We rent workshop equipment to packaging studios, sign shops and exhibition builders. We need a flatbed board cutting plotter that cuts and draws on card, mount board and thin plastic board, and stands up to a new crew every week.

1. Knife and pen must both cover 1,500 × 900 mm without reloading. Board is up to 2 mm thick; several passes are acceptable.
2. Speed is 800 mm/s in both directions. A cut outline must close within 0.2 mm.
3. Knife force is adjustable, with at least 6 N available at the blade. It must take our stock 60° drag blades (2 mm shank, 22 mm long) and metal ballpoint refills (4 × 130 mm, with a 2.2 × 10 mm point).
4. Board is held flat without clamps or tape, down to half-size sheets.
5. Floor space is at most 2,000 × 1,600 mm, with everything at its ends of travel. The working surface is 750 to 950 mm above the floor.
6. Mass is at most 200 kg, accessories included. Two people must be able to move and park it on a workshop floor.
7. It must keep working with 200 N resting on the bed, or with an operator leaning on the front edge with 200 N.
8. Supply is 230 V, 50 Hz, at most 1,200 W, through an IEC C14 inlet. Data comes by USB type B. Electrical equipment follows EN 60204-1.
9. A stop control at the operator's side removes drive power. If power fails, the tools must leave the board.
10. Basic controls and a place for spare tools are on the machine.
11. Our depot changes blades and worn drive parts with hand tools.
12. We expect 200 a year at no more than €9,000 each.

The maker is a metalworking and machine-building shop. Dedicated tooling must stay modest at this volume, and its deburring drum takes pieces up to 300 mm long.

## Design

**What moves, and how hard**

1. **Load cases.** I estimate the gantry, head and motor rotor at 14 kg together. Reaching 800 mm/s in 0.1 s takes 14 × 8 = 112 N plus friction. The other cases are 6 N at the blade, 200 N on the bed and 200 N on the front edge.

2. **The gantry moves and the board lies still.** A bed moving 1,500 mm under a fixed bridge would need about 3,000 mm of floor, and we have 2,000. With a moving gantry the table is 1,760 mm long.

**Keeping a 1.2 m gantry square at 800 mm/s**

3. **Belts, not screws.** A 16 mm ball screw 1,640 mm long whirls at about 1,000 rpm at best; with a 20 mm lead it would have to turn at 2,400. A 15 mm wide toothed belt on each side has no such limit and costs less.

4. **One X motor and a cross shaft.** Two steppers could lose steps separately and skew the gantry. One 3 N m stepper drives both belts through a 16:40 stage and 20-tooth pulleys, giving 40 mm a motor turn. At 1,200 rpm I count on a third of holding torque: 1 N m × 2.5 / 0.0159 m = 157 N, against 112 N. With all 150 N at the far belt, the 18 mm shaft with its 15 mm ends twists by about 0.035 mm at the pulley. Three 6002 bearings carry it. To save cost there are no servos or encoders, so the axis counts steps from a home sensor.

5. **Squaring.** The shaft is in two halves, joined by a clamp coupling. The fitter squares the beam, then clamps. The 8 mm gap between the halves also lets the reduction belt come off.

**Rails that an operator leans on**

6. **Extruded side profiles.** A welded frame would need its rail seats machined after welding. An extruded wall 9 mm thick needs only a groove, 16 mm wide and 1.5 mm deep, for the 15 mm guide rail. One die serves front and rear, with the profile turned end for end.

7. **Covered drives.** The saddles reach out through a slot, so belts and rails stay under cover. The front cover has a web 83 mm out from the ridge's inner face, which closes its nose into a box. A 200 N load 23 mm inside that web and 40 mm outside the cover's screws bends a 100 mm length of its 2.5 mm floor and top by 200 × (40³ + 2 × 23³) / (3 × 69,000 × 130) = 0.66 mm, with the box taken as stiff. The saddle lies about 4.5 mm below.

8. **End stops.** At full speed the gantry carries ½ × 14 × 0.8² = 4.5 J. Two polyurethane buffers should take it in about 5.3 mm, an estimate; the guide blocks have 6.3 mm before they reach the rail's end.

**Beam and head**

9. **Beam.** An 80 × 48 mm aluminium extrusion has an open channel for rail and belt, a cell for the returning belt and another for cables. Its top and bottom walls alone give 243,000 mm⁴, so a 15 N head sags it 15 × 1,208³ / (48 × 69,000 × 243,000) = 0.03 mm.

10. **Y drive.** A 1.2 N m stepper with the same ratios gives 0.4 × 2.5 / 0.0159 = 63 N at speed. The head, estimated at 1.5 kg, takes 12 N at 8 m/s². Both pulleys sit between the shaft's two bearings.

11. **A voice coil for each tool.** A solenoid's force changes with its gap, and a screw lift needs a spring to follow an uneven bed. A voice coil's force follows its current: 10 N / 12.5 N/A = 0.8 A. With 1.2 N of slide weight and 4.1 N of return spring, 7.1 N reaches the blade. The stroke is 8 mm with the mat at 6 mm, so force stays on the tool where the bed is low. Without power, the spring's 3 N lifts the 1.2 N slide.

12. **Tools.** The blade swivels in two miniature bearings under a magnet. A threaded nose sets its depth. Both holders drop into 12 mm eyes and are held by thumb screws.

**Holding board down**

13. **Vacuum bed.** Clamps would stand in the gantry's path. A bonded aluminium sandwich has 950 suction holes of 3 mm under a porous mat. The four slots of an inner core cell total about twice the hose's area. A bearer alone under 200 N sags 0.25 mm, which the tool stroke absorbs.

**Moving, powering and stopping it**

14. **Stand.** Two welded tube pedestals and two folded cross members put the mat at 846 mm. On an uneven floor a diagonal pair of castors can carry nearly the whole table, about 160 kg, or 80 kg each. With an operator leaning, one can carry 80 + 1.3 × 20 = 106 kg; he counts 1.3 times because the edge overhangs the wheels. Braked castors rated at 80 kg would be overloaded by a third, so there are four levelling castors rated at 250 kg each. Once the table is parked, their pads are screwed down until the wheels are free, which also takes up an uneven floor. Their 63 mm wheels may roll harder than 75 mm ones. The blower stands separately under the table.

15. **Electrics.** The left pedestal is the cabinet. The stop button drops a contactor that cuts the motor supply and the coils, and it also stops the blower and disables the drivers. The X cable carrier lies in a trough of the rear cover; the Y carrier lies on a shelf behind the beam. The suction hose stays on the fixed table.

**Making it at 200 a year**

- Five extrusion dies: side profile, ridge strip, two covers and beam. These parts run to 1,754 mm, and extrusion gives their channels and screw ports along the whole length.
- Sawn tube for pedestals and bearers: no tooling, only drilling jigs.
- Laser-cut and folded steel for panels and brackets. Blanks over 300 mm don't fit the drum and are brushed by hand.
- Milled 6061 for saddles, plates and slides, where faces and dowels set alignment.
- Three ABS mouldings cover the gantry's ends and the head. Folded 1.5 mm steel would weigh about 4.5 times as much as 2.5 mm ABS. Walls lean 0.5° and notch edges 3°; only the rear housing needs a side core, for its vents.
- Bought: guides, belts, pulleys, motors, coils, carriers, supplies and blower.

**Assembly and service**

1. Join the pedestals with the cross members; fit the cabinet.
2. Bolt on side profiles and bearers; screw in the vacuum bed.
3. Fit the X rails and set the front one parallel to the rear one. Add shaft, motor, saddles and belts, then the covers.
4. Build the beam and screw it to the saddles on two dowels a side. One dowel sits in a slot, and a shim takes up the rails' spacing.
5. Fit the Y drive, head, carriers, housings and tools; connect the blower. Square the beam and clamp the coupling from below, with the drive bay's guard off.

The long belts are open, with both ends under screwed clamps, so they change without dismantling the shaft. Blades change with the nose unscrewed.

**Check against the brief**

1. Area: met. X uses 1,500 mm of 1,504; Y uses 925 mm, which leaves 900 common to tools 25 mm apart. The blade's edge is 2.6 mm high for 2 mm board.
2. Speed and 0.2 mm closure: to be tested. A lost step goes unseen until the next homing; if the test shows any, the motors need encoders.
3. Knife force: met by calculation, 7.1 N on the mat and 10 + 1.2 − 4.5 = 6.7 N at full stroke, against 6 N; the coil's current adjusts it. Blades and refills fit. Standing up to new crews: missed. A jammed blade can break its holder, and a stronger one would pass the moving gantry's blow on to the lift guide. A cheap, replaceable part of the holder must give way first. Its breaking load has to be found by trial, above the cutting forces and below what harms the guide.
4. Hold-down: to be tested. The bed is one zone, so half sheets leave holes open. The suction left by the leak through the bare mat has to be worked out; if it is too weak, the bed must be split into zones.
5. Floor space: met, 1,765 × 1,434 mm of the 2,000 × 1,600 allowed, over screw heads and without the console, with nothing overhanging at either end. Surface height: met, within 750 to 950 mm: 846 mm on the wheels and about 5 mm more on the pads.
6. Mass: the pieces add up to about 175 kg with blower, which leaves 25 kg of the 200 for the console and accessories; to be weighed. Moving by two people: to be tested, on the small wheels. Once parked, it is levelled on the castors' pads, so that it doesn't rock on a poor floor.
7. Bed load: to be tested; only the bearer's sag is worked out. Leaning: to be tested, on an uneven floor, where a castor can carry 106 kg of its rated 250, and at the keypad, where the opening cuts the web and leaves a 29 mm strip spanning 230 mm. Its bending has to be worked out, unless the opening goes when the keypad moves.
8. Inlet and USB: met. Power: to be measured; blower and supplies are rated 1,200 W together before losses, though the axes deliver only 168 W. Above 1,200 W, a smaller blower or less motor current must bring it down. EN 60204-1: to be tested.
9. Stop function and tool lift: to be tested. Place of the stop control: missed. The button sits 92 mm behind the cover's nose, safe from knocks but hidden from above. The front housing passes 0.4 mm clear of the top key row in plan and its screw heads reach slightly over it, so fingers there need a risk assessment. Keypad, stop button and the tool tray, whose pocket begins 6 mm from the housing's path, must move to a console in front of the nose, in sight and out of that path. It can take up to 1,600 − 1,434 = 166 mm of floor and must bear a leaning operator on a raised rim, clear of keys and button. Its arms and their screws have to be worked out for that load, and so has the way of its cables.
10. Controls and tray: missed. Both are on the machine, but too near the housing's path until they move to the console.
11. Hand-tool service: to be tested at the depot.
12. Volume: the processes suit 200 a year. Modest tooling: not shown; five dies, three moulds and the ABS tray's form have to be priced. Price: not costed; parts, labour and tooling have to be added up against €9,000. Steppers without encoders, a single X motor, belts and the shared side-profile die serve it.

The model that follows has neither the console nor a knife holder with a breakaway part. I won't release it until both are in.

design.py (build123d, millimetres) builds the pieces and their assembly, and ends with product, the parts list, where each made piece names the folder of its shop programs. Its other words: bodies: what moves as one, the first standing still; joins: how the copies of a body hold; joints: a tree, each at 0 in the pose drawn; stops: copies that meet at the end of a range; couples: gears, screws, belts and cables; springs: their two ends; cables: drawn only; order: each copy with the way it comes from, and how far; show: about six seconds of the product at work; beside: lies by the product; slings: cloth or cord fast to two bodies; carries: the load of its use; yearly: how many are made in a year; spec: the ratings, loads, sizes and flows of such a product; drives: what moves each axis; tools: tool points with their payload. Part 1 of 5:

FILE: design.py
"""Flatbed board cutting plotter: a belt-driven gantry with a drag knife and a pen over a vacuum table."""

import collections
import contextlib
import functools
import math

from build123d import *


# ---- Standard parts
PITCH = {3: 0.5, 4: 0.7, 5: 0.8, 6: 1, 8: 1.25, 12: 1.75}
CLEAR = {3: 3.4, 4: 4.5, 5: 5.5, 6: 6.6, 8: 9}
CAP_HEAD = {3: (5.5, 2.5), 4: (7, 3), 5: (8.5, 4), 6: (10, 5), 8: (13, 6)}  # ISO 4762: head, key
BUTTON_HEAD = {3: (5.7, 1.65, 2), 4: (7.6, 2.2, 2.5), 5: (9.5, 2.75, 3), 6: (10.5, 3.3, 4), 8: (14, 4.4, 5)}  # ISO 7380: head, height, key
SUNK_HEAD = 2.24  # ISO 10642: head over thread diameter
SCREW_TIP = 0.12  # chamfer over thread diameter
SUNK_KEY = {3: 2, 4: 2.5}
NUT = {3: (5.5, 2.4), 4: (7, 3.2), 6: (10, 5.2)}  # ISO 4032: across flats, height
LOCK_NUT = {3: 4}  # ISO 10511: height
WASHER_M3, WASHER_M5, WIDE_WASHER = (3.2, 7, 0.5), (5.3, 10, 1), (5.3, 20, 1.2)  # ISO 7089, and a mudguard washer
WELD_STUD = (6, 12, 7.5, 1)  # ISO 13918 PT: thread, length, flange and its height
RIVET_NUT = {6: (9, 11, 15), 8: (11, 13, 17)}  # body, countersunk head, length
CLINCH_HOLE = {3: 4.2, 4: 7.1}
LEAD_IN, PRESS = 0.5, 0.02  # chamfer of a seat, and how much smaller it is than a ring or pin that is pressed in
JOURNAL, SLIP = 0.005, 0.02  # a shaft is so much over size in a bearing (k5), and so much under size in a hub
SEAT_PLAY = 0.01  # a drive bearing's housing is so much over size (H7): only the inner ring is pressed
PANEL_HOLE, PANEL_NUT, OPERATOR_L = 22.5, (22, 29, 5), 47  # IEC 60947-5-1 operators of 22 mm

# ---- Sheet steel and tube
SHEET = 1.5  # also the inside radius of its bends
TUBE_WALL, TUBE_R = 2, 3

# ---- Stand
STAND_X, STAND_SPAN = -35, 1240
CASTOR_D, CASTOR_W, CASTOR_H, CASTOR_TRAIL, CASTOR_STEM, CASTOR_Y = 63, 25, 106, 30, 12, 475
CASTOR_PAD_X, CASTOR_PAD_Z, CASTOR_COLUMN = -22, 10, (26, 31)  # the levelling pad, raised off the floor, and the column for its spindle: diameter, height of its foot
CASTOR_TURNS = {(-1, -1): 185, (-1, 1): -65, (1, -1): 245, (1, 1): -80}
BOSS_D, BOSS_H, BOSS_HOLE, BOSS_SPIGOT, BOSS_IN = 32, 20, 22, 21.8, 10
BOSS_FLANGE = (58, 4)  # welded round its rim, it takes a castor's moment out toward the foot's side walls
FOOT_W, FOOT_H, FOOT_L = 80, 30, 1186
POST_D, POST_Y, POST_H = 40, 410, 566
TOP_BAR_L, TOP_BAR_BOLTS = 1136, 40
FOOT_Z = CASTOR_H + BOSS_H
POST_Z = FOOT_Z + FOOT_H
DECK_Z = POST_Z + POST_H + FOOT_H  # underside of the table
BAY = 2 * POST_Y - POST_D  # between the posts of a pedestal
PANEL_W, PANEL_H, PANEL_LIP, PANEL_SET = BAY - 8, POST_H - 6, 12, 1.5
PANEL_SCREWS = [(a * 372, b * 267) for a in (-1, 1) for b in (-1, 1)]
STRIP_W, STRIP_T, STRIP_L = 30, 4, 550
CROSS_L, CROSS_H, CROSS_LIP, CROSS_Z, CROSS_BOLTS = STAND_SPAN - FOOT_W, 180, 25, 356, 120
FACE_H, FACE_D, FACE_GAP = 136, 10, 3
EARTH_X, EARTH_WINDOW, CRUSH_SLEEVE, LOCK_WASHER = 41 - CROSS_L / 2, (46, 26), (6.4, 10, POST_D - TUBE_WALL), (6.4, 11, 0.7)
SWITCH_Z, SWITCH_ACCESS = 660, 36  # the main switch on the left front post, and the hole that reaches its nut

# ---- Side rails: u outward from the ridge's inner face, z up from the table's underside
TABLE_L, RIDGE_Y, CAP_T = 1760, 566, 3
RAIL_L = TABLE_L - 2 * CAP_T
FLANGE_W, FLANGE_T, WALL_T, WALL_STEP, WALL_H, LEDGE_U = 40, 8, 9, 76, 98, 29
SKIN = 2.5  # wall of the covers and housings
RIDGE_W, RIDGE_H, RIDGE_LEG, RIDGE_R = 34, 108, 3, 3
SLOT_LOW, SLOT_HIGH = 92, 104
COVER_Z, COVER_SLOPE, COVER_U0 = 84, 6, 11
NOSE_U, NOSE_Z, NOSE_R, NOSE_EDGE = 151, 38, 77, 4
PORT_D, PORT_SLIT, PORT_BOSS, PORT_DEEP = 4, 1.8, 8, 12
RIDGE_PORT = (7, 102.5)
COVER_PORTS = {-1: [((88, 72), -90), ((102, 6.3), 90)], 1: [((79.7, 73), -90), ((124.3, 6.3), 60)]}  # place, way of the slit
TROUGH_U, TROUGH_W, TROUGH_FLOOR = 102, 32, 5
COVER_WEB = (83, 85.5)  # closes the front cover's nose into a box that bears a leaning operator
BOLT_U, BEARER_SINK = -21, (15.5, 4.5)  # the bolts' play lets the front rail be set parallel to the rear one with a dial gauge
RIDGE_SCREWS, RIDGE_SCREW_Z = [-800, -400, 0, 400, 800], 85
COVER_SCREWS, COVER_SCREW_U = [-800, -400, -100, 300, 780], 20
TRIM_SCREWS = [(x * 868, u) for x in (-1, 1) for u in (-35, -6)]
GUARD_X, GUARD_SCREWS = (655, 854), [700, 835]
CABLE_HOLE, CABLE_HOLE_Z, CABLE_Z, RAIL_EARTH_X = 20, 20.5, 15.5, -720  # the holes pass a lead with its plug
CABLE_XS = {-1: [-494], 1: [20, 50, 80]}
TRIM_W, TRIM_TOP, TRIM_FOOT, DRIVE_TOP = 2 * RIDGE_Y - 2, 16, 25, 218
DRIVE_SCREW = (670, 550)
NAME_PLATE, NAME_AT = (140, 34, 1), (492, 62)
STOP_AT, STOP_PLATE, STOP_PLATE_T, STOP_SCREWS = (-550, 20, -32), (70, 54, 62), 3, (-24, 24)  # the stop button under the keypad

# ---- Vacuum table
BED_X, BED_W = (-875, 680), 2 * RIDGE_Y - 2
BED_L, BED_MID = BED_X[1] - BED_X[0], sum(BED_X) / 2
BED_SKIN, CORE_H, END_BAR, SIDE_BAR, MAT_T = 2, 30, 25, 15, 2
RIB_T, RIB_PITCH, RIB_SLOT, LONG_RIBS, CROSS_RIBS = 1.5, 120, (50, 18), 8, 11  # the core: a cell's four slots have twice the hose's area
SUCTION_D, SUCTION_PITCH, SUCTION_GRID = 3, 40, (38, 25)  # the mat's pores spread the suction between the holes
PORT_AT, HOSE_D, HOSE_BORE, HOSE_L, HOSE_FLANGE = (-300, -120), 50, 44, 34, (68, 4)
BEARER_W, BEARER_H, BEARER_L = 30, 50, BED_W
BEARER_XS = [BED_X[0] + END_BAR / 2, BED_MID, BED_X[1] - END_BAR / 2]
BED_SCREWS, ACCESS_D = [-450, -150, 150, 450], 12
GROMMET_HOLE, HARNESS_Y, CLIP_XS, CLIP_YS, CLIP_BORE, CUFF_L = 30, 330, [-480, -290, 200, 430], [120, -130, -380], 20, 26
BEARER_Z = DECK_Z + FLANGE_T + BEARER_H / 2
BED_Z = BEARER_Z + BEARER_H / 2
BED_TOP = BED_Z + 2 * BED_SKIN + CORE_H
MAT_Z = BED_TOP + MAT_T
MAT_X = (TRIM_TOP + 1 - TABLE_L / 2, TABLE_L / 2 - DRIVE_TOP - 1)

# ---- Keypad and tool tray, on the slope of the front cover
KEYPAD_AT, KEYPAD_SIZE, KEYPAD_CUT, KEYPAD_BOARD = (-593, 98), (238, 86), (230, 76), (228, 74)
KEYPAD_T, FILM_T, BOARD_T, BOARD_R, POST_L = 1.5, 0.5, 1.6, 4, 8
KEY_D, KEY_H, KEY_PITCH, KEY_TOP = 12.5, 9.7, (21.5, 17), 20.5  # the top row lies outside the front housing's path
KEY_ROWS = [KEY_TOP - r * KEY_PITCH[1] for r in range(4)]
KEYS = [(KEY_PITCH[0] * (c + 1), y) for y in KEY_ROWS for c in range(5)] + [(-87 + 24 * k, KEY_ROWS[-1]) for k in range(4)]
GREEN_KEYS, RED_KEYS = KEYS[0:20:5], [KEYS[12]]
BLUE_KEYS = [k for k in KEYS if k not in GREEN_KEYS + RED_KEYS]
LAMP_D, LAMPS = 3, [(-84 + 16.5 * k, 25.5) for k in range(5)] + [(-108.5, 20 - 9 * k) for k in range(6)]
WINDOW_AT, WINDOW, DISPLAY = (-52.5, -3.5), (88, 28), (94, 32, 6)
KEYPAD_POSTS = [(x, s * 32.5) for x in (-108, 4) for s in (-1, 1)] + [(4.5 * KEY_PITCH[0], y - KEY_PITCH[1] / 2) for y in KEY_ROWS[::2]]
KEYPAD_PLUG = (4, -16)
TRAY_AT, TRAY_RIM, TRAY_POCKET, TRAY_DEEP, TRAY_WALL, TRAY_DRAFT, TRAY_R = (-321, 104.5), (218, 72), (200, 56), 20, 2, 6, 3
TRAY_CUT, COVER_CUT_R, COVER_CUT_DEEP = [side + 2 * TRAY_WALL + 1 for side in TRAY_POCKET], 5.5, 22

# ---- Bought guides: rail width, height, waist, hole pitch, screw, counterbore depth; height, gap, width, length, steel length, hole pitches, thread depth
GUIDE_15 = dict(w=15, h=15, waist=11, pitch=60, screw=4, sink=5.3, top=28, gap=4.3, wide=34, long=61.4, steel=39.4, holes=(26, 26), deep=5)
GUIDE_M15 = dict(w=15, h=10, waist=12.6, pitch=40, screw=3, sink=4.5, top=16, gap=4, wide=32, long=58.8, steel=43.4, holes=(25, 25), deep=4)
GUIDE_M9 = dict(w=9, h=6.5, waist=7.4, pitch=20, screw=3, sink=3.5, top=10, gap=2, wide=20, long=28.9, steel=18.9, holes=(10, 15), deep=3)

# ---- HTD belts by pitch, and their pulleys: teeth, pitch, bore, flange, hub (0: none), hub length, set screw and its length
HTD = {5: dict(wide=15, land=0.57, back=1.17, tooth=1.9, groove=2.16, face=17, rim=1.5), 3: dict(wide=9, land=0.38, back=0.8, tooth=1.1, groove=1.28, face=10.3, rim=1.2)}
PULLEYS = {"X pulley": (20, 5, 15, 36, 25, 8, 4, 5), "X large pulley": (40, 5, 15, 70, 40, 8, 5, 12), "X motor pulley": (16, 5, 10, 28, 0, 0, 4, 4),
           "Y pulley": (20, 5, 10, 36, 23, 8, 4, 6), "Y large pulley": (40, 3, 10, 42, 0, 0, 5, 8), "Y motor pulley": (16, 3, 6.35, 18, 14, 7.5, 3, 4)}
ONE_FLANGE = ("X motor pulley", "Y motor pulley")  # their open ends slide into the endless belts
DRIVE_TEETH, STAGE_TEETH, STAGE_BELTS = 20, (40, 16), {5: 70, 3: 58}
DRIVE_R = DRIVE_TEETH * 5 / (2 * math.pi)  # pitch radius: 100 mm a turn, 40 mm a motor turn
IDLER_L, FLAT = 22, 0.5
CLAMP_SIZE, CLAMP_SCREW, CLAMP_CHANNEL = (30, 27, 5), 10.5, (16, 1.9)  # the channel is 0.14 shallower than the belt stands
JAW_SLOT, JAW_DEEP, JAW_TEETH = (3, 17), 1.6, 6
JAW_R = DRIVE_R - HTD[5]["land"] - HTD[5]["tooth"] + JAW_DEEP  # the teeth bottom in the jaw's slots
MOTOR_S, MOTOR_HOLES, MOTOR_PILOT, MOTOR_FLANGE, MOTOR_SHAFT = 56.4, 47.14, 38.1, 5, 24  # NEMA 23
MOTOR_SCREWS = [(a * MOTOR_HOLES / 2, b * MOTOR_HOLES / 2) for a in (-1, 1) for b in (-1, 1)]
X_MOTOR_L, Y_MOTOR_L = 112, 56

# ---- End stops of both axes: a buffer on a block, which the saddle or the carriage strikes
BUFFER, BUFFER_STUD, BUFFER_HIGH = (16, 16), (5, 8), 11  # a pair stops the gantry from full speed before its blocks reach the rails' ends
STOP_BLOCK, STOP_BLOCK_SCREWS, STOP_BLOCK_SINK = (34, 15, 18), (18.5, 28.5), (8, 6.5)

# ---- X axis, in the side rails' u and z
GANTRY_X = -315
X_RAIL_L, X_RAIL_Z, X_BLOCKS = 1640, 50, (-31, 31)
X_SEAT_U, X_SEAT_W = 7.5, 16  # a milled groove; the rail lies on its floor and its lower flank
X_TRAVEL, X_BUFFER_Z = 1504, 81  # between the buffers; 1500 are used
SHAFT_X, SHAFT_Z, SHAFT_D, IDLER_X, BELT_U = 840, 40, 15, -845, 59
SHAFT_BEARING, SHAFT_HOLE, BEARING_PASS, FLOAT = (15, 32, 9), 22, 33, 1  # 6002; the middle one passes through the wall on its shaft, and floats in its block
SHAFT_BAR, SHAFT_GAP, COUPLING = 18, 8, (34, 50)  # the reduction belt comes off through the gap between the half shafts
BLOCK_W, BLOCK_H, BLOCK_T, BLOCK_SCREW = 40, 60, 29, 24
EAR_T, IDLER_BOSS, TAKE_UP, JACK_AT = 12, 26, 4, (7.5, 7)
SENSOR, SENSOR_PITCH, SENSOR_NUT, SENSOR_GAP, X_HOME = (5, 25), 0.5, (8, 2.5), 1, (802, 37.5)  # one at each end, which switches between the used travel and the buffer
SADDLE_L, SADDLE_T, SADDLE_LOW, SHOULDER_Z, NECK_U, TONGUE_Z, TONGUE_U = 104, 8, 30, (68, 76), (16, 28), (93.5, 102.5), 38
SHELF_L, SHELF_LOW, X_CLAMP, SADDLE_SINK = 66, 44, 17.5, (8, 4)
TONGUE_SCREWS, TONGUE_DOWELS, DOWEL = [-40, 0, 40], [-20, 20], (4, 20)
DOWEL_SLOT = (5.5, 4.06)  # an end plate's second dowel lies in a slot, which takes up the scatter of their distance
SHIM_L, SHIM_T = 100, 0.5  # picked from 0 to 1, so that the beam doesn't strain the two X rails
BRACKET_T, BRACKET_H, BRACKET_FOOT, BRACKET_BOLTS, BRACKET_Y = 5, 66, 58, (28, 46), 60
SADDLE_U = X_SEAT_U + GUIDE_15["top"]
X_STOP = (X_TRAVEL + SADDLE_L) / 2 + BUFFER[1]
X_SENSOR_U = X_SEAT_U + GUIDE_15["gap"] - SENSOR_GAP
JAW_Z = SHAFT_Z + JAW_R
HUB_END = HTD[5]["face"] / 2 + HTD[5]["rim"] + PULLEYS["X pulley"][5]  # from a belt's middle
SHAFT_L = RIDGE_Y + BELT_U + HUB_END + 3 - SHAFT_GAP / 2
SHAFT_SPACER_L = BELT_U - HTD[5]["face"] / 2 - HTD[5]["rim"] - WALL_T - BLOCK_T
STAGE_Y = BRACKET_Y - 1 - HTD[5]["rim"] - HTD[5]["face"] / 2  # 16 from the motor's face, and over its shaft
TONGUE_END = TONGUE_U - SHIM_T
BRACKET_X = BEARER_XS[2] + BEARER_W / 2

# ---- Gantry: x from the beam's middle, z up from the mat, v outward from the beam's end
HEAD_Y = -168
BEAM_W, BEAM_Z, BEAM_WALL, BEAM_R, BEAM_L = 80, (22, 70), 3, 5, 2 * (RIDGE_Y + TONGUE_U)
WEB_X, BEAM_LIP, Y_BELT_X, Y_BELT_Z = (-12, -8), 59, -20, 42
Y_SEAT_X, Y_SHOULDER, SEAT_STOCK = -12.5, (1.5, 3), 0.5  # the rail's seat and the rib that it lies on are milled
DIVIDER_X, IDLER_NOTCH = (10.5, 12.5), (20, 26, 5.5)  # the wall between belt and cables, and the idler's room in the web
BEAM_PORTS = [((x, z), turn) for x, turns in ((6, (90, -90)), (32.5, (135, -135))) for z, turn in zip((29.5, 62.5), turns)]
BEAM_PORT_DEEP, Y_RAIL_L, BEAM_CABLE = 17, 1010, (40, 45, 20)
Y_TRAVEL, Y_HOME = 932, (486.5, 54.5)  # between the buffers, 925 are used; a sensor switches just before each
END_W, END_T, END_Z, END_WINDOW, END_CABLE = 100, 10, (-1, 73), (44, 22), (23, 46, 18)
Y_BLOCK_SCREWS, FLANGE_V = [(-42, 25.5), (-6, 25.5)], 7
TONGUE_MID = DECK_Z + sum(TONGUE_Z) / 2 - MAT_Z
Y_IDLER_V, Y_SHAFT_V, Y_SHAFT_D, Y_BEARING, Y_TOP_BEARING = 6.5, 33, 10, (10, 22, 6), (8, 16, 5)  # 6900 and 688, with both pulleys between them
SLIDER_NOSE, SLIDER_BAR, SLIDER_V, SLIDER_R = (14, 13.5), (30, 24), (-7, 8, 17), 3.5  # the idler travels from v = 2 to 10
Y_JACKS, Y_DRAW, FRONT_PLATE_TOP = [(Y_BELT_X + s * 11, 58) for s in (-1, 1)], (Y_BELT_X, 72.5), 80
Y_BLOCK_X, Y_BLOCK_V, Y_BLOCK_Z = (-58.5, 0), 94, (-1, 21)
Y_BRIDGE_X, Y_BRIDGE_V, Y_BRIDGE_Z, Y_BRIDGE_SCREWS, END_PLAY = (-42, -9), 45, (65.5, 72.5), [-36, -17], 0.2
Y_STAGE_TURN, MOTOR_PLATE_T, MOTOR_PLATE_SCREWS = 19, 5, [18, 43]
FRONT_X, FRONT_V, FRONT_TOP, FRONT_NOTCH, HOUSING_LOW, HOUSING_R, HOUSING_EDGE, INNER_EDGE = (-58, 58), (-11.5, 32.5), 92, (8, 24), -6, 8, 3, 1
FRONT_SCREWS, PILLAR_L = [(24, 22), (24, 47)], 20
REAR_X, REAR_V, REAR_STEP, REAR_TOP = (-61, 57), (-3.5, 98), (-23, 80), 143
REAR_SCREWS, REAR_SCREW_Z = [41, 88], 30
REAR_VENT, REAR_VENTS, REAR_VENT_Z = (64, 4), (6, 9), 105  # slots beside the motor
DRAFT, FRONT_LEVEL, REAR_LEVEL, HEAD_LEVEL = 0.5, 47, 33, 78  # the moulded covers' walls lean, and have their sizes at these heights
SHUT_OFF = 3  # the edges of the covers' notches lean more, since cavity and core shut on each other along them
EDGE_SCREWS = [32, 52]  # through the rear housing's other side, into the end plate
X_CARRIER = dict(wide=26, high=20, radius=55, bend=10, upper=13, lower=32)  # links in the bend and in both runs
Y_CARRIER = dict(wide=25, high=18, radius=38, bend=7, upper=12, lower=20)
LINK_T, END_LINK, END_LINK_SCREW = 1.2, 18, (6, 6.5)
X_CARRIER_X, Y_CARRIER_X, Y_CARRIER_Y = -29, 56.5, 5
TRAY_Y, TRAY_SIZE, TRAY_SCREWS, TRAY_SCREW_Z = (-560, -20), (32, 24), [-530, -370, -210, -50], 37

# ---- Head, in the gantry's x and z
HEAD_X, HEAD_W, HEAD_LOW, HEAD_EAVE, HEAD_TOP, HEAD_NOTCH = (-92, -3), 98, 16, 145, 157, 76
HEAD_SHOULDER, SHOULDER_R = 7, 4  # the arch springs from a ledge on each side
PLATE_X, PLATE_W, PLATE_Z = (-49.5, -41.5), 93, (16, 138)
CARRIAGE_L, CARRIAGE_H, PAD_Y, PAD_L, PAD_Z, Y_CLAMP = 136, 32, 29, 10, 12, 52.5
HEEL_Y, HEEL_T = 33, 5  # the carriage's thick ends, which meet the buffers
FACE_SCREWS, SIDE_SCREWS, SIDE_SCREW_X = (33, 78), (27, 52), -46.5
TOOL_X, TOOL_PITCH, TOOL_D, LIFT = -105, 25, 12, 6
STROKE = LIFT + 2  # the stop lies beyond the mat, so that the coil's force rests on the tool wherever the table is low
Z_RAIL_L, Z_RAIL_Z, Z_BLOCK_Z = 50, 55, 56
Z_SEAT, Z_SEAT_W = 1, 9.5  # a milled groove; each rail lies on its floor and its front flank
SLIDE_W, SLIDE_T, ARM_W, ARM_Z, EYE_D, SLIDE_TOP = 22, 5.5, 14, (32, 46), 20, (76, 82)
COIL_X, COIL_D, COIL_Z, COIL_SCREW, COIL_PITCH = -69, 38, (91, 127), 7, 39
COIL_H, COIL_FOOT, COIL_FLOOR, CORE_SET = 30, (16, 9), 2, 4  # the moving coil stands on a foot that passes the cover's pillars
COIL_GAP, COIL_PLAY, COIL_HOLE = (12.5, 16), 0.5, 4.2  # a magnet floats on its screws until it is centred on its coil with a shim
BRIDGE_W, BRIDGE_T, BRIDGE_L, BRIDGE_SCREW = 54, 8, 33, 12
LEDGE_L, LEDGE_T, LEDGE_SCREW = 39.5, 8, 20
STOP_X, STOP_WASHER, SPRING_SEAT = -83, (8, 3), (7.5, 12)
SPRING_D, SPRING_WIRE, SPRING_COILS, SPRING_FREE = 7, 0.5, 13, 37  # 3 N raised, for a slide that weighs 1.2 N; 4.1 N on the mat
SOCKET_AT, SOCKET_PITCH, ARM_BRACKET = (35, 106.5), 1, (24, 2, 20)
LEDGE_TOP = PLATE_Z[0] + LEDGE_T
SPRING_L = ARM_Z[0] + SPRING_SEAT[1] - LEDGE_TOP
HEAD_PILLAR_L = PLATE_X[0] - HEAD_X[0] - SKIN
SLIDE_X = PLATE_X[0] + Z_SEAT - GUIDE_M9["top"]
Y_STOP = (Y_TRAVEL + CARRIAGE_L) / 2 + BUFFER[1]
Y_SENSOR_X = Y_SEAT_X - GUIDE_M15["gap"] + SENSOR_GAP
Y_JAW_X = Y_BELT_X - JAW_R
HOLDER_D, COLLAR, KNIFE_Z, PEN_Z = TOOL_D - 0.05, (15, 3), (13, 75), (24, 82)
NOSE_THREAD, THREAD_L, RELIEF, NOSE_SPAN, NOSE_FLOOR, RING_H = (8, 0.75), 12, (6.8, 1.5), (6.5, 19), 2, 3
BLADE_D, BLADE_L, BLADE_TRAIL, BLADE_BEARING, BEARING_DEEP, BEARING_BORE, MAGNET = 2, 22, 0.5, (2, 5, 2.5), 14.9, 15.6, (3, 2)
BLADE_ANGLE = 60  # its edge is 2.6 high, for board of 2
REFILL_D, REFILL_L, REFILL_TIP, REFILL_SCREW_Z = 4, 130, (2.2, 10), 72
PEN_NOSE, PEN_CONE = (13, 32), (5, 12)  # the refill's shoulder seats in it

# ---- Cabinet in the left pedestal: a toward the front, b up from its middle, depth from the inner panel's face
ELEC_A, ELEC_B, ELEC_T, ELEC_POST = (-170, 340), 215, 4, 10
ELEC_POSTS = [(a, b) for a in (-155, 325) for b in (-200, 70, 200)]
SUPPLY_48, SUPPLY_24 = dict(at=(200, -135), size=(215, 115, 30), holes=(150, 50), screw=4, poles=9), dict(at=(240, 0), size=(129, 97, 30), holes=(105, 77), screw=3, poles=7)
DRIVER_SIZE, DRIVER_HOLES, DRIVERS = (118, 75, 34), 112, [(245, 140), (105, 140)]
MOTION_BOARD, MOTION_AT, MOTION_POSTS = (140, 100), (-65, 135), [(a * 64, b * 44) for a in (-1, 1) for b in (-1, 1)]
PLUGS = {"head": (-51, 42), "y home": (-37, 42), "y end": (-25, 42), "x home": (-13, 42), "x end": (-1, 42), "keypad": (14, 42), "stop": (32, 42),
         "x driver": (62, 16), "y driver": (62, -10), "supply": (44, -42), "contactor": (14, -42), "relay": (-24, -42), "fan": (-44, -42), "usb": (-62, 0)}
CONTACTOR_AT, RELAY_AT, RELAY_HOLES, BRAKE_AT = (70, 0), (-80, 0), 47.6, (-20, -72)
TERMINAL_AT, EARTH_BAR_AT, TERMINAL_HOLES, TERMINAL_WAYS, EARTH_WAYS = (-60, -135), (-60, -175), 80, (4, 16), (8, 8)  # screws on a bar, and their pitch
INLET_AT, INLET_CUT, INLET_HOLES, OUTLET_AT, USB_AT = (-280, -135), (27.5, 47.5), 40, (-280, -215), (-280, 120)
FAN_AT, FAN_S, FAN_T, FAN_HOLES, VENT = (-280, -10), 80, 25, 71.5, (60, 5)
EXITS = [(-HARNESS_Y, 235), (-270, 235)]
BLOWER_Y, LUG_T, PANEL_EARTH, DOOR_EARTH = 220, 0.8, (-205, -90), (-205, -40)

UP, DOWN, RIGHT, LEFT, BACK, FORE = (0, 0, 1), (0, 0, -1), (1, 0, 0), (-1, 0, 0), (0, 1, 0), (0, -1, 0)
ON_BASE = (Align.CENTER, Align.CENTER, Align.MIN)
BOTH = (-1, 1)


# ==== Features that many pieces share

def facing(point, way, x=None):
    """A place at a point, with its z axis along way."""
    return Location(Plane(origin=point, x_dir=x, z_dir=way))


def block(xs, ys, zs, mode=Mode.ADD):
    """A box between pairs of coordinates."""
    with Locations((sum(xs) / 2, sum(ys) / 2, sum(zs) / 2)):
        Box(abs(xs[1] - xs[0]), abs(ys[1] - ys[0]), abs(zs[1] - zs[0]), mode=mode)


def patch(xs, ys, radius=0, mode=Mode.ADD):
    """A rectangle between pairs of coordinates."""
    with Locations((sum(xs) / 2, sum(ys) / 2)):
        size = abs(xs[1] - xs[0]), abs(ys[1] - ys[0])
        RectangleRounded(*size, radius, mode=mode) if radius else Rectangle(*size, mode=mode)


def about(middle, size):
    return middle - size / 2, middle + size / 2


def studs(points, way, d, length, mode=Mode.ADD):
    with Locations(*[facing(p, way) for p in points]):
        Cylinder(d / 2, length, align=ON_BASE, mode=mode)


def drill(points, way, d, depth):
    studs(points, way, d, depth, Mode.SUBTRACT)


def tap(points, way, d, depth, pitch=None):
    """Blind threads, with their cores drilled three pitches deeper."""
    pitch = pitch or PITCH[d]
    drill(points, way, d, depth)
    drill(points, way, d - pitch, depth + 3 * pitch)


def countersink(points, way, d, hole):
    with Locations(*[facing(p, way) for p in points]):
        Cone(d / 2, hole / 2, (d - hole) / 2, align=ON_BASE, mode=Mode.SUBTRACT)


def seat(points, way, d, depth):
    """A bore that something is fitted into, with its lead-in."""
    drill(points, way, d, depth)
    countersink(points, way, d + 2 * LEAD_IN, d)


def rivet_holes(points, way, d):
    drill(points, way, RIVET_NUT[d][0], TUBE_WALL)
    countersink(points, way, RIVET_NUT[d][1], RIVET_NUT[d][0])


def turned(points):
    """A solid of revolution about z, from (radius, z) corners."""
    with BuildPart() as piece:
        with BuildSketch(Plane.XZ):
            Polygon(*points, align=None)
        revolve(axis=Axis.Z)
    return piece.part


def lean(z, level, angle=DRAFT):
    """How far a moulded wall has drawn in at the height z."""
    return (z - level) * math.tan(math.radians(angle))


def notch(xs, ys, zs, mode=Mode.SUBTRACT):
    """Cut into a moulding from below by a pad on the core; its sizes hold at its top."""
    with BuildSketch(Plane.XY.offset(zs[0])) as mouth:
        patch(xs, ys)
        offset(amount=lean(zs[1], zs[0], SHUT_OFF), kind=Kind.INTERSECTION)
    return extrude(mouth.sketch, zs[1] - zs[0], taper=SHUT_OFF, mode=mode)


def tube_section(w, h):
    with BuildSketch() as section:
        RectangleRounded(w, h, TUBE_R)
        RectangleRounded(w - 2 * TUBE_WALL, h - 2 * TUBE_WALL, TUBE_R - TUBE_WALL, mode=Mode.SUBTRACT)
    return section.sketch


def folded(corners, t=SHEET):
    """The section of a sheet folded at right angles, inside radius t; corners are on its outside and run anticlockwise."""
    points = [Vector(p) for p in corners]
    inward = [(b - a).normalized().rotate(Axis.Z, 90) * t for a, b in zip(points, points[1:])]
    inside = [p + a + b for p, a, b in zip(points, [Vector(), *inward], [*inward, Vector()])]
    with BuildSketch() as section:
        Polygon(*points, *inside[::-1], align=None)
        for bends, radius in ((points[1:-1], 2 * t), (inside[1:-1], t)):
            fillet([v for v in section.vertices() if any((Vector(v) - p).length < 1e-3 for p in bends)], radius)
    return section.sketch


def screw_ports(ports, d):
    """Slit ports of an extrusion, at the core size of the thread."""
    with Locations(*[at for at, _ in ports]):
        Circle(d)
        Circle((d - PITCH[d]) / 2, mode=Mode.SUBTRACT)
    with Locations(*[Location(at, turn) for at, turn in ports]):
        Rectangle(d + 0.2, PORT_SLIT * d / PORT_D, align=(Align.MIN, Align.CENTER), mode=Mode.SUBTRACT)


def guide_holes(guide, length):
    count = int((length - 10) // guide["pitch"]) + 1
    return [(k - (count - 1) / 2) * guide["pitch"] for k in range(count)]


def block_holes(guide):
    return [(a * guide["holes"][0] / 2, b * guide["holes"][1] / 2) for a in BOTH for b in BOTH]


def row(count, pitch):
    return [(k - (count - 1) / 2) * pitch for k in range(count)]


def stage_distance(pitch):
    """Centre distance of a reduction stage with its stock belt."""
    r1, r2 = (n * pitch / (2 * math.pi) for n in STAGE_TEETH)
    distance = STAGE_BELTS[pitch] * pitch / 3
    for _ in range(30):
        lean = math.asin((r1 - r2) / distance)
        distance = (STAGE_BELTS[pitch] * pitch - r1 * (math.pi + 2 * lean) - r2 * (math.pi - 2 * lean)) / (2 * math.cos(lean))
    return distance


def link_pitch(carrier):
    return 2 * carrier["radius"] * math.sin(math.pi / 2 / carrier["bend"])


def fixed_end(carrier):
    """How far a carrier's fixed end lies from its moving end, along the runs."""
    return (carrier["lower"] - carrier["upper"]) * link_pitch(carrier)


X_STAGE, Y_STAGE = stage_distance(5), stage_distance(3)
Y_MOTOR_AT = (Y_BELT_X + Y_STAGE * math.cos(math.radians(Y_STAGE_TURN)), Y_SHAFT_V + Y_STAGE * math.sin(math.radians(Y_STAGE_TURN)))
X_CARRIER_V = TROUGH_U - TONGUE_U
X_ANCHOR = GANTRY_X + X_CARRIER_X + fixed_end(X_CARRIER) - END_LINK_SCREW[0]
Y_ANCHOR = HEAD_Y + Y_CARRIER_Y + fixed_end(Y_CARRIER) - END_LINK_SCREW[0]
Y_CARRIER_Z = SOCKET_AT[1]
TRAY_FLOOR = Y_CARRIER_Z - 2 * Y_CARRIER["radius"] - Y_CARRIER["high"] / 2
ARM_TOP = Y_CARRIER_Z - Y_CARRIER["high"] / 2
ARM_Y = Y_CARRIER_Y - ARM_BRACKET[0] / 2
ARM_SCREWS = [(ARM_Y + s * 6, ARM_TOP - 14) for s in BOTH]


# ==== Stand

def make_foot():
    with BuildPart() as foot:
        extrude(Plane.XZ * tube_section(FOOT_W, FOOT_H), FOOT_L / 2, both=True)
        drill([(0, s * CASTOR_Y, -FOOT_H / 2) for s in BOTH], UP, BOSS_HOLE, TUBE_WALL)
    return foot.part


def make_top_bar():
    with BuildPart() as bar:
        extrude(Plane.XZ * tube_section(FOOT_W, FOOT_H), TOP_BAR_L / 2, both=True)
        rivet_holes([(a * TOP_BAR_BOLTS / 2, s * (RIDGE_Y + BOLT_U), FOOT_H / 2) for a in BOTH for s in BOTH], DOWN, 8)
    return bar.part


def make_tube_cap():
    with BuildPart() as cap:
        with BuildSketch():
            RectangleRounded(FOOT_W, FOOT_H, TUBE_R)
        extrude(amount=TUBE_WALL)
    return cap.part


def make_castor_boss():
    spigot, top, bore = BOSS_SPIGOT / 2, BOSS_H + BOSS_IN, CASTOR_STEM / 2
    rim, neck = BOSS_FLANGE[0] / 2, BOSS_H - BOSS_FLANGE[1]
    with BuildPart() as boss:
        add(turned([(bore, 0), (BOSS_D / 2, 0), (BOSS_D / 2, neck), (rim - LEAD_IN, neck), (rim, neck + LEAD_IN), (rim, BOSS_H),
                    (spigot, BOSS_H), (spigot, top - 1), (spigot - 1, top), (bore, top)]))
    return boss.part


def make_post():
    with BuildPart() as post:
        extrude(tube_section(FOOT_W, POST_D), POST_H)
        rivet_holes([(FOOT_W / 2, 0, CROSS_Z - POST_Z + s * CROSS_BOLTS / 2) for s in BOTH], LEFT, 6)
    return post.part


def make_earth_post():
    with BuildPart() as post:
        add(make_post())
        drill([(0, -POST_D / 2, CROSS_Z - POST_Z)], BACK, CLEAR[6], TUBE_WALL)
        drill([(0, POST_D / 2, CROSS_Z - POST_Z)], FORE, CRUSH_SLEEVE[1] + 0.2, TUBE_WALL)
        drill([(0, -POST_D / 2, SWITCH_Z - POST_Z)], BACK, PANEL_HOLE, TUBE_WALL)
        drill([(0, POST_D / 2, SWITCH_Z - POST_Z)], FORE, SWITCH_ACCESS, TUBE_WALL)
    return post.part


def make_panel_strip():
    """Welded inside a post; a panel is screwed to it. Its edge x = 0 lies on the post."""
    a, b = PANEL_SCREWS[-1]
    with BuildPart() as strip:
        with BuildSketch():
            patch((0, STRIP_W), about(0, STRIP_L))
        extrude(amount=STRIP_T)
        drill([(BAY / 2 - a, s * b, 0) for s in BOTH], UP, 4, STRIP_T)
    return strip.part


def make_outer_panel():
    with BuildPart() as panel:
        extrude(Plane.YZ * folded([(-PANEL_H / 2, PANEL_LIP), (-PANEL_H / 2, 0), (PANEL_H / 2, 0), (PANEL_H / 2, PANEL_LIP)]), PANEL_W / 2, both=True)
        drill(PANEL_SCREWS, UP, CLEAR[4], SHEET)
    return panel.part


def make_inner_panel():
    """Closes the cabinet toward the middle of the stand."""
    with BuildPart() as panel:
        add(make_outer_panel())
        with BuildSketch():
            with Locations(INLET_AT, OUTLET_AT):
                RectangleRounded(*INLET_CUT, 2)  # IEC 60320 panel cut-out
            with Locations(FAN_AT):
                with GridLocations(0, 2 * VENT[1], 1, 7):
                    SlotOverall(*VENT)
            with Locations((120, 245), (120, -245)):
                with GridLocations(75, 2 * VENT[1], 5, 3):
                    SlotOverall(*VENT)
        extrude(amount=SHEET, mode=Mode.SUBTRACT)
        drill(EXITS, UP, GROMMET_HOLE, SHEET)
        drill([USB_AT], UP, PANEL_HOLE, SHEET)
        drill(ELEC_POSTS, UP, CLINCH_HOLE[4], SHEET)
        drill(INLET_SCREWS, UP, CLEAR[3], SHEET)
        drill(FAN_SCREWS, UP, CLEAR[4], SHEET)
    return panel.part


def make_electrical_plate():
    with BuildPart() as plate:
        with BuildSketch():
            patch(ELEC_A, (-ELEC_B, ELEC_B), 5)
        extrude(amount=ELEC_T)
        drill(ELEC_POSTS + supply_screws(SUPPLY_48), UP, CLEAR[4], ELEC_T)
        drill(supply_screws(SUPPLY_24), UP, CLEAR[3], ELEC_T)
        drill(BOARD_SCREWS, UP, CLINCH_HOLE[3], ELEC_T)
        drill(GEAR_SCREWS, UP, 4, ELEC_T)
    return plate.part


def supply_screws(supply):
    return [(supply["at"][0] + a * supply["holes"][0] / 2, supply["at"][1] + b * supply["holes"][1] / 2) for a in BOTH for b in BOTH]


def pair(at, distance):
    return [(at[0] + s * distance / 2, at[1]) for s in BOTH]


INLET_SCREWS = pair(INLET_AT, INLET_HOLES) + pair(OUTLET_AT, INLET_HOLES)
FAN_SCREWS = [(FAN_AT[0] + a * FAN_HOLES / 2, FAN_AT[1] + b * FAN_HOLES / 2) for a in BOTH for b in BOTH]
BOARD_SCREWS = [(MOTION_AT[0] + a, MOTION_AT[1] + b) for a, b in MOTION_POSTS]
GEAR_SCREWS = [*pair(DRIVERS[0], DRIVER_HOLES), *pair(DRIVERS[1], DRIVER_HOLES), *pair(CONTACTOR_AT, 56), *pair(RELAY_AT, RELAY_HOLES),
               *(p for at in (TERMINAL_AT, EARTH_BAR_AT, BRAKE_AT) for p in pair(at, TERMINAL_HOLES))]


def make_cross_member():
    """A pan whose end tabs are bolted to the posts; its web lies on z = 0."""
    tab = CROSS_LIP - 3
    with BuildPart() as member:
        extrude(Plane.YZ * folded([(-CROSS_H / 2, CROSS_LIP), (-CROSS_H / 2, 0), (CROSS_H / 2, 0), (CROSS_H / 2, CROSS_LIP)]), CROSS_L / 2 - 2 * SHEET, both=True)
        extrude(Plane.XZ * folded([(-CROSS_L / 2, tab), (-CROSS_L / 2, 0), (CROSS_L / 2, 0), (CROSS_L / 2, tab)]), CROSS_H / 2 - 3 * SHEET, both=True)
        drill([(-CROSS_L / 2, s * CROSS_BOLTS / 2, POST_D / 2 - FACE_D) for s in BOTH], RIGHT, CLEAR[6], CROSS_L)
        with BuildSketch():  # reaches the earth bolt
            with Locations((EARTH_X + (EARTH_WINDOW[0] - EARTH_WINDOW[1]) / 2, 0)):
                SlotOverall(*EARTH_WINDOW)
        extrude(amount=SHEET, mode=Mode.SUBTRACT)
    return member.part


def make_cross_face():
    """The raised face that closes a cross member into a box."""
    with BuildPart() as face:
        extrude(Plane.YZ * folded([(-FACE_H / 2, FACE_D), (-FACE_H / 2, 0), (FACE_H / 2, 0), (FACE_H / 2, FACE_D)]), CROSS_L / 2 - FACE_GAP, both=True)
        drill([(EARTH_X, 0, 0)], UP, CLEAR[6], SHEET)
    return face.part


# ==== Side rails. Each runs along x with u as y; a front piece is turned end for end, so side = -1 reverses its holes

def side_section():
    with BuildSketch() as section:
        Polygon((-FLANGE_W, 0), (WALL_T, 0), (WALL_T, SKIN), (LEDGE_U, SKIN), (LEDGE_U, FLANGE_T), (WALL_T, FLANGE_T), (WALL_T, WALL_H),
                (RIDGE_LEG, WALL_H), (RIDGE_LEG, WALL_STEP), (0, WALL_STEP), (0, FLANGE_T), (-FLANGE_W, FLANGE_T), align=None)
    return section.sketch


PEDESTAL_XS = [STAND_X + s * STAND_SPAN / 2 for s in BOTH]
STAND_BOLTS = [x + s * TOP_BAR_BOLTS / 2 for x in PEDESTAL_XS for s in BOTH]


X_SEAT_Z = [X_RAIL_Z - GUIDE_15["w"] / 2 + z for z in (0, X_SEAT_W)]


def side_profile(side):
    """Carries the X rail and rests on the pedestals."""
    with BuildPart() as profile:
        extrude(Plane.YZ * side_section(), RAIL_L / 2, both=True)
        block(about(0, RAIL_L), (X_SEAT_U, WALL_T), X_SEAT_Z, Mode.SUBTRACT)
        drill([(x, WALL_T, X_RAIL_Z) for x in guide_holes(GUIDE_15, X_RAIL_L)], FORE, 4, WALL_T)
        drill([(x, WALL_T, RIDGE_SCREW_Z) for x in RIDGE_SCREWS], FORE, 4, WALL_T)
        drill([(s * (X_STOP + x), WALL_T, X_BUFFER_Z) for x in STOP_BLOCK_SCREWS for s in BOTH], FORE, 4, WALL_T)
        drill([(side * x, WALL_T, SHAFT_Z + s * BLOCK_SCREW) for x in (IDLER_X, SHAFT_X) for s in BOTH], FORE, 5, WALL_T)
        drill([(side * SHAFT_X, WALL_T, SHAFT_Z)], FORE, BEARING_PASS, WALL_T)
        drill([(side * x, WALL_T, CABLE_HOLE_Z) for x in CABLE_XS[side]], FORE, CABLE_HOLE, WALL_T)
        drill([(side * x, BOLT_U, 0) for x in STAND_BOLTS + BEARER_XS], UP, CLEAR[8], FLANGE_T)
        drill([(side * x, BOLT_U, 0) for x in BEARER_XS], UP, *BEARER_SINK)
        drill([(side * x, u, 0) for x, u in TRIM_SCREWS + [(x, BOLT_U) for x in GUARD_SCREWS] + [(x, COVER_SCREW_U) for x in COVER_SCREWS]], UP, 4, FLANGE_T)
        if side > 0:
            drill([(s * X_HOME[0], WALL_T, X_HOME[1]) for s in BOTH], FORE, SENSOR[0], WALL_T)
            drill([(RAIL_EARTH_X, BOLT_U, 0)], UP, 6, FLANGE_T)
        else:
            drill([(x - STOP_AT[0], BOLT_U, 0) for x in STOP_SCREWS], UP, 4, FLANGE_T)
    return profile.part


def make_front_profile():
    return side_profile(-1)


def make_rear_profile():
    return side_profile(1)


def ridge_section():
    with BuildSketch() as section:
        Polygon((0, WALL_STEP), (RIDGE_LEG, WALL_STEP), (RIDGE_LEG, RIDGE_H - SKIN), (RIDGE_W - SKIN, RIDGE_H - SKIN), (RIDGE_W - SKIN, SLOT_HIGH),
                (RIDGE_W, SLOT_HIGH), (RIDGE_W, RIDGE_H), (0, RIDGE_H), align=None)
        fillet(section.vertices().group_by(Axis.Y)[-1], RIDGE_R)
        patch((RIDGE_LEG - 1, RIDGE_PORT[0]), (RIDGE_PORT[1] - PORT_BOSS / 2, RIDGE_H - 1.5))
        screw_ports([(RIDGE_PORT, -20)], PORT_D)
    return section.sketch


def tap_ports(ports):
    for end in BOTH:
        drill([(end * RAIL_L / 2, u, z) for u, z in ports], (-end, 0, 0), PORT_D, PORT_DEEP)


def make_ridge_strip():
    with BuildPart() as strip:
        extrude(Plane.YZ * ridge_section(), RAIL_L / 2, both=True)
        screws = [(x, 0, RIDGE_SCREW_Z) for x in RIDGE_SCREWS]
        drill(screws, BACK, CLEAR[4], RIDGE_LEG)
        countersink(screws, BACK, 4 * SUNK_HEAD, CLEAR[4])
        tap_ports([RIDGE_PORT])
    return strip.part


def cover_top(u):
    return COVER_Z - (u - RIDGE_W) * math.tan(math.radians(COVER_SLOPE))


def cover_outline(inset, u0):
    """Flat underside, bowed nose and sloping top, from u0 outward."""
    drop = inset / math.cos(math.radians(COVER_SLOPE))
    with BuildSketch() as outline:
        with Locations((NOSE_U - NOSE_R, NOSE_Z)):
            Circle(NOSE_R - inset)
        patch((u0, NOSE_U - NOSE_R), (0, RIDGE_H))
        Polygon((u0, inset), (NOSE_U + 1, inset), (NOSE_U + 1, cover_top(NOSE_U + 1) - drop), (u0, cover_top(u0) - drop), align=None, mode=Mode.INTERSECT)
        fillet([v for v in outline.vertices() if v.X > TROUGH_U and abs(v.Y - NOSE_Z) > 1], NOSE_EDGE - inset)
    return outline.sketch


def cover_section(side):
    outside = cover_outline(0, COVER_U0)
    with BuildSketch() as section:
        add(outside)
        add(cover_outline(SKIN, 0), mode=Mode.SUBTRACT)
        if side > 0:  # the X carrier's trough
            patch(about(TROUGH_U, TROUGH_W + 2 * SKIN), (0, RIDGE_H))
            add(outside, mode=Mode.INTERSECT)
            patch(about(TROUGH_U, TROUGH_W), (TROUGH_FLOOR, RIDGE_H), mode=Mode.SUBTRACT)
            (upper_u, upper_z), (lower_u, lower_z) = (at for at, _ in COVER_PORTS[side])
            patch((upper_u, TROUGH_U - TROUGH_W / 2), (upper_z, cover_top(upper_u) - 1))  # the ports' bosses run solid into their corners
            patch((TROUGH_U + TROUGH_W / 2, lower_u), (0, lower_z))
        else:
            (u, z), _ = COVER_PORTS[side][0]
            patch(COVER_WEB, (0, cover_top(COVER_WEB[1]) - 1))
            patch((COVER_WEB[0], u), (z - PORT_D, cover_top(u) - 1))  # the port's boss runs solid into web and top
        patch((0, RIDGE_W - SKIN), (FLANGE_T, RIDGE_H), mode=Mode.SUBTRACT)
        patch((RIDGE_W - SKIN, RIDGE_W), (COVER_Z - 1, SLOT_LOW))
        screw_ports(COVER_PORTS[side], PORT_D)
    return section.sketch


def on_slope(at):
    """A place on a cover's sloping top, for a cover that is turned end for end."""
    return Location((-at[0], at[1], cover_top(at[1])), (-COVER_SLOPE, 0, 180))


def side_cover(side):
    with BuildPart() as cover:
        extrude(Plane.YZ * cover_section(side), RAIL_L / 2, both=True)
        drill([(side * x, COVER_SCREW_U, 0) for x in COVER_SCREWS], UP, CLEAR[4], SKIN)
        tap_ports([at for at, _ in COVER_PORTS[side]])
    return cover.part


def make_front_cover():
    with BuildPart() as cover:
        add(side_cover(-1))
        for at, size in ((KEYPAD_AT, KEYPAD_CUT), (TRAY_AT, TRAY_CUT)):
            with BuildSketch(Plane(on_slope(at)).offset(1)):
                RectangleRounded(*size, COVER_CUT_R)
            extrude(amount=-COVER_CUT_DEEP - 1, mode=Mode.SUBTRACT)
        drill([(-x, COVER_WEB[0], CABLE_HOLE_Z) for x in CABLE_XS[-1]], BACK, CABLE_HOLE, SKIN)
    return cover.part


def make_rear_cover():
    with BuildPart() as cover:
        add(side_cover(1))
        drill([(x, TROUGH_U - TROUGH_W / 2 - SKIN, CABLE_HOLE_Z) for x in CABLE_XS[1]], BACK, CABLE_HOLE, SKIN)
        drill([(X_ANCHOR, TROUGH_U + s * END_LINK_SCREW[1], 0) for s in BOTH], UP, 3, TROUGH_FLOOR)
    return cover.part


def end_cap(side):
    with BuildPart() as cap:
        with BuildSketch() as outline:
            add(cover_outline(0, 0))
            patch((0, RIDGE_W), (0, RIDGE_H))
            fillet(outline.vertices().group_by(Axis.Y)[-1], RIDGE_R)
        extrude(amount=CAP_T)
        drill([RIDGE_PORT, *(at for at, _ in COVER_PORTS[side])], UP, CLEAR[4], CAP_T)
    return cap.part


def make_front_cap():
    return end_cap(-1)


def make_rear_cap():
    return end_cap(1)


def end_sheet(top):
    """Wraps an end of the table; its face lies on x = 0 and its flanges reach toward -x."""
    high = BED_TOP + SHEET - DECK_Z
    with BuildPart() as sheet:
        extrude(Plane.XZ * folded([(-TRIM_FOOT, -SHEET), (0, -SHEET), (0, high), (-top, high)]), TRIM_W / 2, both=True)
        drill([(x - TABLE_L / 2, s * (RIDGE_Y + u), 0) for x, u in TRIM_SCREWS if x > 0 for s in BOTH], DOWN, CLEAR[4], SHEET)
    return sheet.part


def make_end_trim():
    return end_sheet(TRIM_TOP)


def make_drive_cover():
    with BuildPart() as cover:
        add(end_sheet(DRIVE_TOP))
        drill([(DRIVE_SCREW[0] - TABLE_L / 2, s * DRIVE_SCREW[1], BED_TOP - DECK_Z) for s in BOTH], UP, CLEAR[4], SHEET)
    return cover.part


def make_drive_guard():
    """Shuts the drive bay from below."""
    middle = sum(GUARD_X) / 2
    with BuildPart() as guard:
        with BuildSketch():
            RectangleRounded(GUARD_X[1] - GUARD_X[0], TRIM_W, 3)
            with Locations((-15, BRACKET_Y + X_MOTOR_L / 2)):
                with GridLocations(0, 3 * VENT[1], 1, 7):
                    SlotOverall(*VENT, mode=Mode.SUBTRACT)
        extrude(amount=SHEET)
        drill([(x - middle, s * (RIDGE_Y + BOLT_U)) for x in GUARD_SCREWS for s in BOTH], UP, CLEAR[4], SHEET)
    return guard.part


def make_stop_bracket():
    """Hangs under the front profile and turns the stop button toward the operator."""
    wide, deep, high = STOP_PLATE
    with BuildPart() as bracket:
        extrude(Plane.YZ * folded([(0, -high), (0, 0), (-deep, 0)], STOP_PLATE_T), wide / 2, both=True)
        drill([(0, 0, STOP_AT[2])], FORE, PANEL_HOLE, STOP_PLATE_T)
        drill([(x, BOLT_U - STOP_AT[1], 0) for x in STOP_SCREWS], DOWN, CLEAR[4], STOP_PLATE_T)
    return bracket.part


def make_name_plate():
    with BuildPart() as plate:
        with BuildSketch():
            RectangleRounded(*NAME_PLATE[:2], 3)
        extrude(amount=NAME_PLATE[2])
    return plate.part

# ==== Vacuum table

def make_bearer():
    with BuildPart() as bearer:
        extrude(Plane.XZ * tube_section(BEARER_W, BEARER_H), BEARER_L / 2, both=True)
        rivet_holes([(0, s * (RIDGE_Y + BOLT_U), -BEARER_H / 2) for s in BOTH], UP, 8)
        drill([(0, y, -BEARER_H / 2) for y in BED_SCREWS], UP, ACCESS_D, TUBE_WALL)
        drill([(0, y, BEARER_H / 2) for y in BED_SCREWS], DOWN, CLEAR[6], TUBE_WALL)
        drill([(BEARER_W / 2, HARNESS_Y, 0)], LEFT, GROMMET_HOLE, BEARER_W)
    return bearer.part


def make_motor_bearer():
    with BuildPart() as bearer:
        add(make_bearer())
        rivet_holes([(BEARER_W / 2, BRACKET_Y + y, 0) for y in BRACKET_BOLTS], LEFT, 6)
    return bearer.part


BAR_X = (BED_L - END_BAR) / 2
CORE_L, CORE_W = BED_L - 2 * END_BAR, BED_W - 2 * SIDE_BAR


@functools.cache
def make_top_skin():
    outline = Wire.make_rect(BED_L, BED_W)
    suction = Wire.make_circle(SUCTION_D / 2)
    holes = [suction.moved(at) for at in GridLocations(SUCTION_PITCH, SUCTION_PITCH, *SUCTION_GRID)]
    holes += [Wire.make_circle(CLEAR[4] / 2).moved(Location((DRIVE_SCREW[0] - BED_MID, s * DRIVE_SCREW[1]))) for s in BOTH]
    with BuildPart() as skin:
        add(Solid.extrude(Face(outline, holes), (0, 0, BED_SKIN)), clean=False)
    return skin.part


def make_bottom_skin():
    with BuildPart() as skin:
        Box(BED_L, BED_W, BED_SKIN, align=ON_BASE)
        drill([(s * BAR_X, y) for s in BOTH for y in BED_SCREWS], UP, CLEAR[6], BED_SKIN)
        drill([PORT_AT], UP, HOSE_BORE, BED_SKIN)
    return skin.part


def rib(length, crossings):
    """Halved at each crossing, with an air slot into each cell."""
    with BuildPart() as strip:
        with BuildSketch():
            Rectangle(length - 0.2, CORE_H)
            with Locations(*[(x, CORE_H / 2) for x in row(crossings, RIB_PITCH)]):
                Rectangle(RIB_T + 0.2, CORE_H + 0.4, mode=Mode.SUBTRACT)
            with GridLocations(RIB_PITCH, 0, crossings + 1, 1):
                SlotOverall(*RIB_SLOT, mode=Mode.SUBTRACT)
        extrude(amount=RIB_T / 2, both=True)
    return strip.part


def make_long_rib():
    return rib(CORE_L, CROSS_RIBS)


def make_cross_rib():
    return rib(CORE_W, LONG_RIBS)


def make_side_bar():
    with BuildPart() as bar:
        Box(CORE_L, SIDE_BAR, CORE_H)
    return bar.part


def make_end_bar():
    with BuildPart() as bar:
        Box(END_BAR, BED_W, CORE_H)
        tap([(0, y, -CORE_H / 2) for y in BED_SCREWS], UP, 6, 14)
        tap([(DRIVE_SCREW[0] - BEARER_XS[2], s * DRIVE_SCREW[1], CORE_H / 2) for s in BOTH], DOWN, 4, 10)
    return bar.part


def make_suction_port():
    """Takes a 50 mm hose."""
    r, (flange, t), end = HOSE_D / 2, HOSE_FLANGE, HOSE_L
    with BuildPart() as port:
        add(turned([(HOSE_BORE / 2, 0), (flange / 2, 0), (flange / 2, t), (r, t), (r, end - 1), (r - 1, end), (HOSE_BORE / 2, end)]))
    return port.part


def make_mat():
    """Air passes through its fine pores."""
    with BuildPart() as mat:
        Box(MAT_X[1] - MAT_X[0], BED_W, MAT_T, align=ON_BASE)
    return mat.part


# ==== Keypad and tray

def keypad_sheet(t):
    with BuildPart() as sheet:
        with BuildSketch():
            RectangleRounded(*KEYPAD_SIZE, 3)
            with Locations(WINDOW_AT):
                RectangleRounded(*WINDOW, 1, mode=Mode.SUBTRACT)
        extrude(amount=t)
        drill(KEYS, UP, KEY_D + 0.7, t)
        drill(LAMPS, UP, LAMP_D, t)
    return sheet.part


def make_keypad_plate():
    with BuildPart() as plate:
        add(keypad_sheet(KEYPAD_T))
        drill(KEYPAD_POSTS, UP, CLINCH_HOLE[3], KEYPAD_T)
    return plate.part


def make_keypad_film():
    return keypad_sheet(FILM_T)


def bare_board(size, posts):
    with BuildPart() as board:
        with BuildSketch():
            RectangleRounded(*size, BOARD_R)
        extrude(amount=BOARD_T)
        drill(posts, UP, 3.2, BOARD_T)
    return board.part


def make_keypad_board():
    return bare_board(KEYPAD_BOARD, KEYPAD_POSTS)


def make_motion_board():
    return bare_board(MOTION_BOARD, MOTION_POSTS)


def tray_body(wall):
    """The tray's pocket, or with a wall the outside of it."""
    with BuildPart() as body:
        with BuildSketch(Plane.XY.offset(TRAY_WALL - wall)):
            RectangleRounded(TRAY_POCKET[0] + 2 * wall, TRAY_POCKET[1] + 2 * wall, 2 * TRAY_R + wall)
        extrude(amount=-TRAY_DEEP, taper=TRAY_DRAFT)
        fillet(body.edges().group_by(Axis.Z)[0], TRAY_R + wall)
    return body.part


def make_tool_tray():
    with BuildPart() as tray:
        with BuildSketch():
            RectangleRounded(*TRAY_RIM, 0.5)
        extrude(amount=TRAY_WALL)
        add(tray_body(TRAY_WALL))
        add(tray_body(0), mode=Mode.SUBTRACT)
    return tray.part


# ==== X drive

DIMPLE_DEEP, DRILL_POINT = 1, 118  # a set screw's tip seats so deep, in the cone that the drill leaves
SHAFT_DIMPLES = [(4, SHAFT_L - 3 - 4), (5, STAGE_Y - HUB_END + 4 - SHAFT_GAP / 2)]  # a set screw of each pulley sits in one
SHAFT_SHOULDERS = (BRACKET_Y + BRACKET_T + BLOCK_T + FLOAT - SHAFT_GAP / 2, RIDGE_Y + WALL_T + BLOCK_T - SHAFT_BEARING[2] - SHAFT_GAP / 2)


def shaft_end(end, shoulder):
    """From an end of a half shaft to its shoulder: a length for hubs, then a bearing's seat."""
    hub, journal, way = (SHAFT_D - SLIP) / 2, (SHAFT_D + JOURNAL) / 2, 1 if shoulder > end else -1
    seat_l = SHAFT_BEARING[2]
    return [(hub - LEAD_IN, end), (hub, end + way * LEAD_IN), (hub, shoulder - way * (seat_l + 1)), (journal, shoulder - way * seat_l), (journal, shoulder), (SHAFT_BAR / 2, shoulder)]


SHAFT_ENDS = shaft_end(0, SHAFT_SHOULDERS[0]), shaft_end(SHAFT_L, SHAFT_SHOULDERS[1])


def dimple(d):
    """Diameter, depth of the full diameter and height of the cone under it."""
    slope = math.tan(math.radians(90 - DRILL_POINT / 2))
    return d + 0.2, DIMPLE_DEEP - (0.1 + SCREW_TIP * d) * slope, (d / 2 + 0.1) * slope


def make_half_shaft():
    """Two make the cross shaft. The beam is set square before the coupling is clamped on their ends z = 0."""
    with BuildPart() as shaft:
        add(turned([(0, 0), *SHAFT_ENDS[0], *SHAFT_ENDS[1][::-1], (0, SHAFT_L)]))
        for d, z in SHAFT_DIMPLES:
            wide, deep, cone = dimple(d)
            with Locations(facing((SHAFT_D / 2, 0, z), LEFT)):
                add(turned([(0, 0), (wide / 2, 0), (wide / 2, deep), (0, deep + cone)]), mode=Mode.SUBTRACT)
    return shaft.part


def make_bearing_block():
    """Stands on y = 0; seat for a 6002 bearing at its far end."""
    with BuildPart() as housing:
        with BuildSketch(Plane.XZ):
            RectangleRounded(BLOCK_W, BLOCK_H, 4)
        extrude(amount=-BLOCK_T)
        drill([(0, 0, 0)], BACK, SHAFT_HOLE + 2, BLOCK_T)
        seat([(0, BLOCK_T, 0)], FORE, SHAFT_BEARING[1] + SEAT_PLAY, SHAFT_BEARING[2])
        drill([(0, 0, s * BLOCK_SCREW) for s in BOTH], BACK, CLEAR[5], BLOCK_T)
    return housing.part


IDLER_SEAT = BELT_U - IDLER_L / 2 - WALL_T
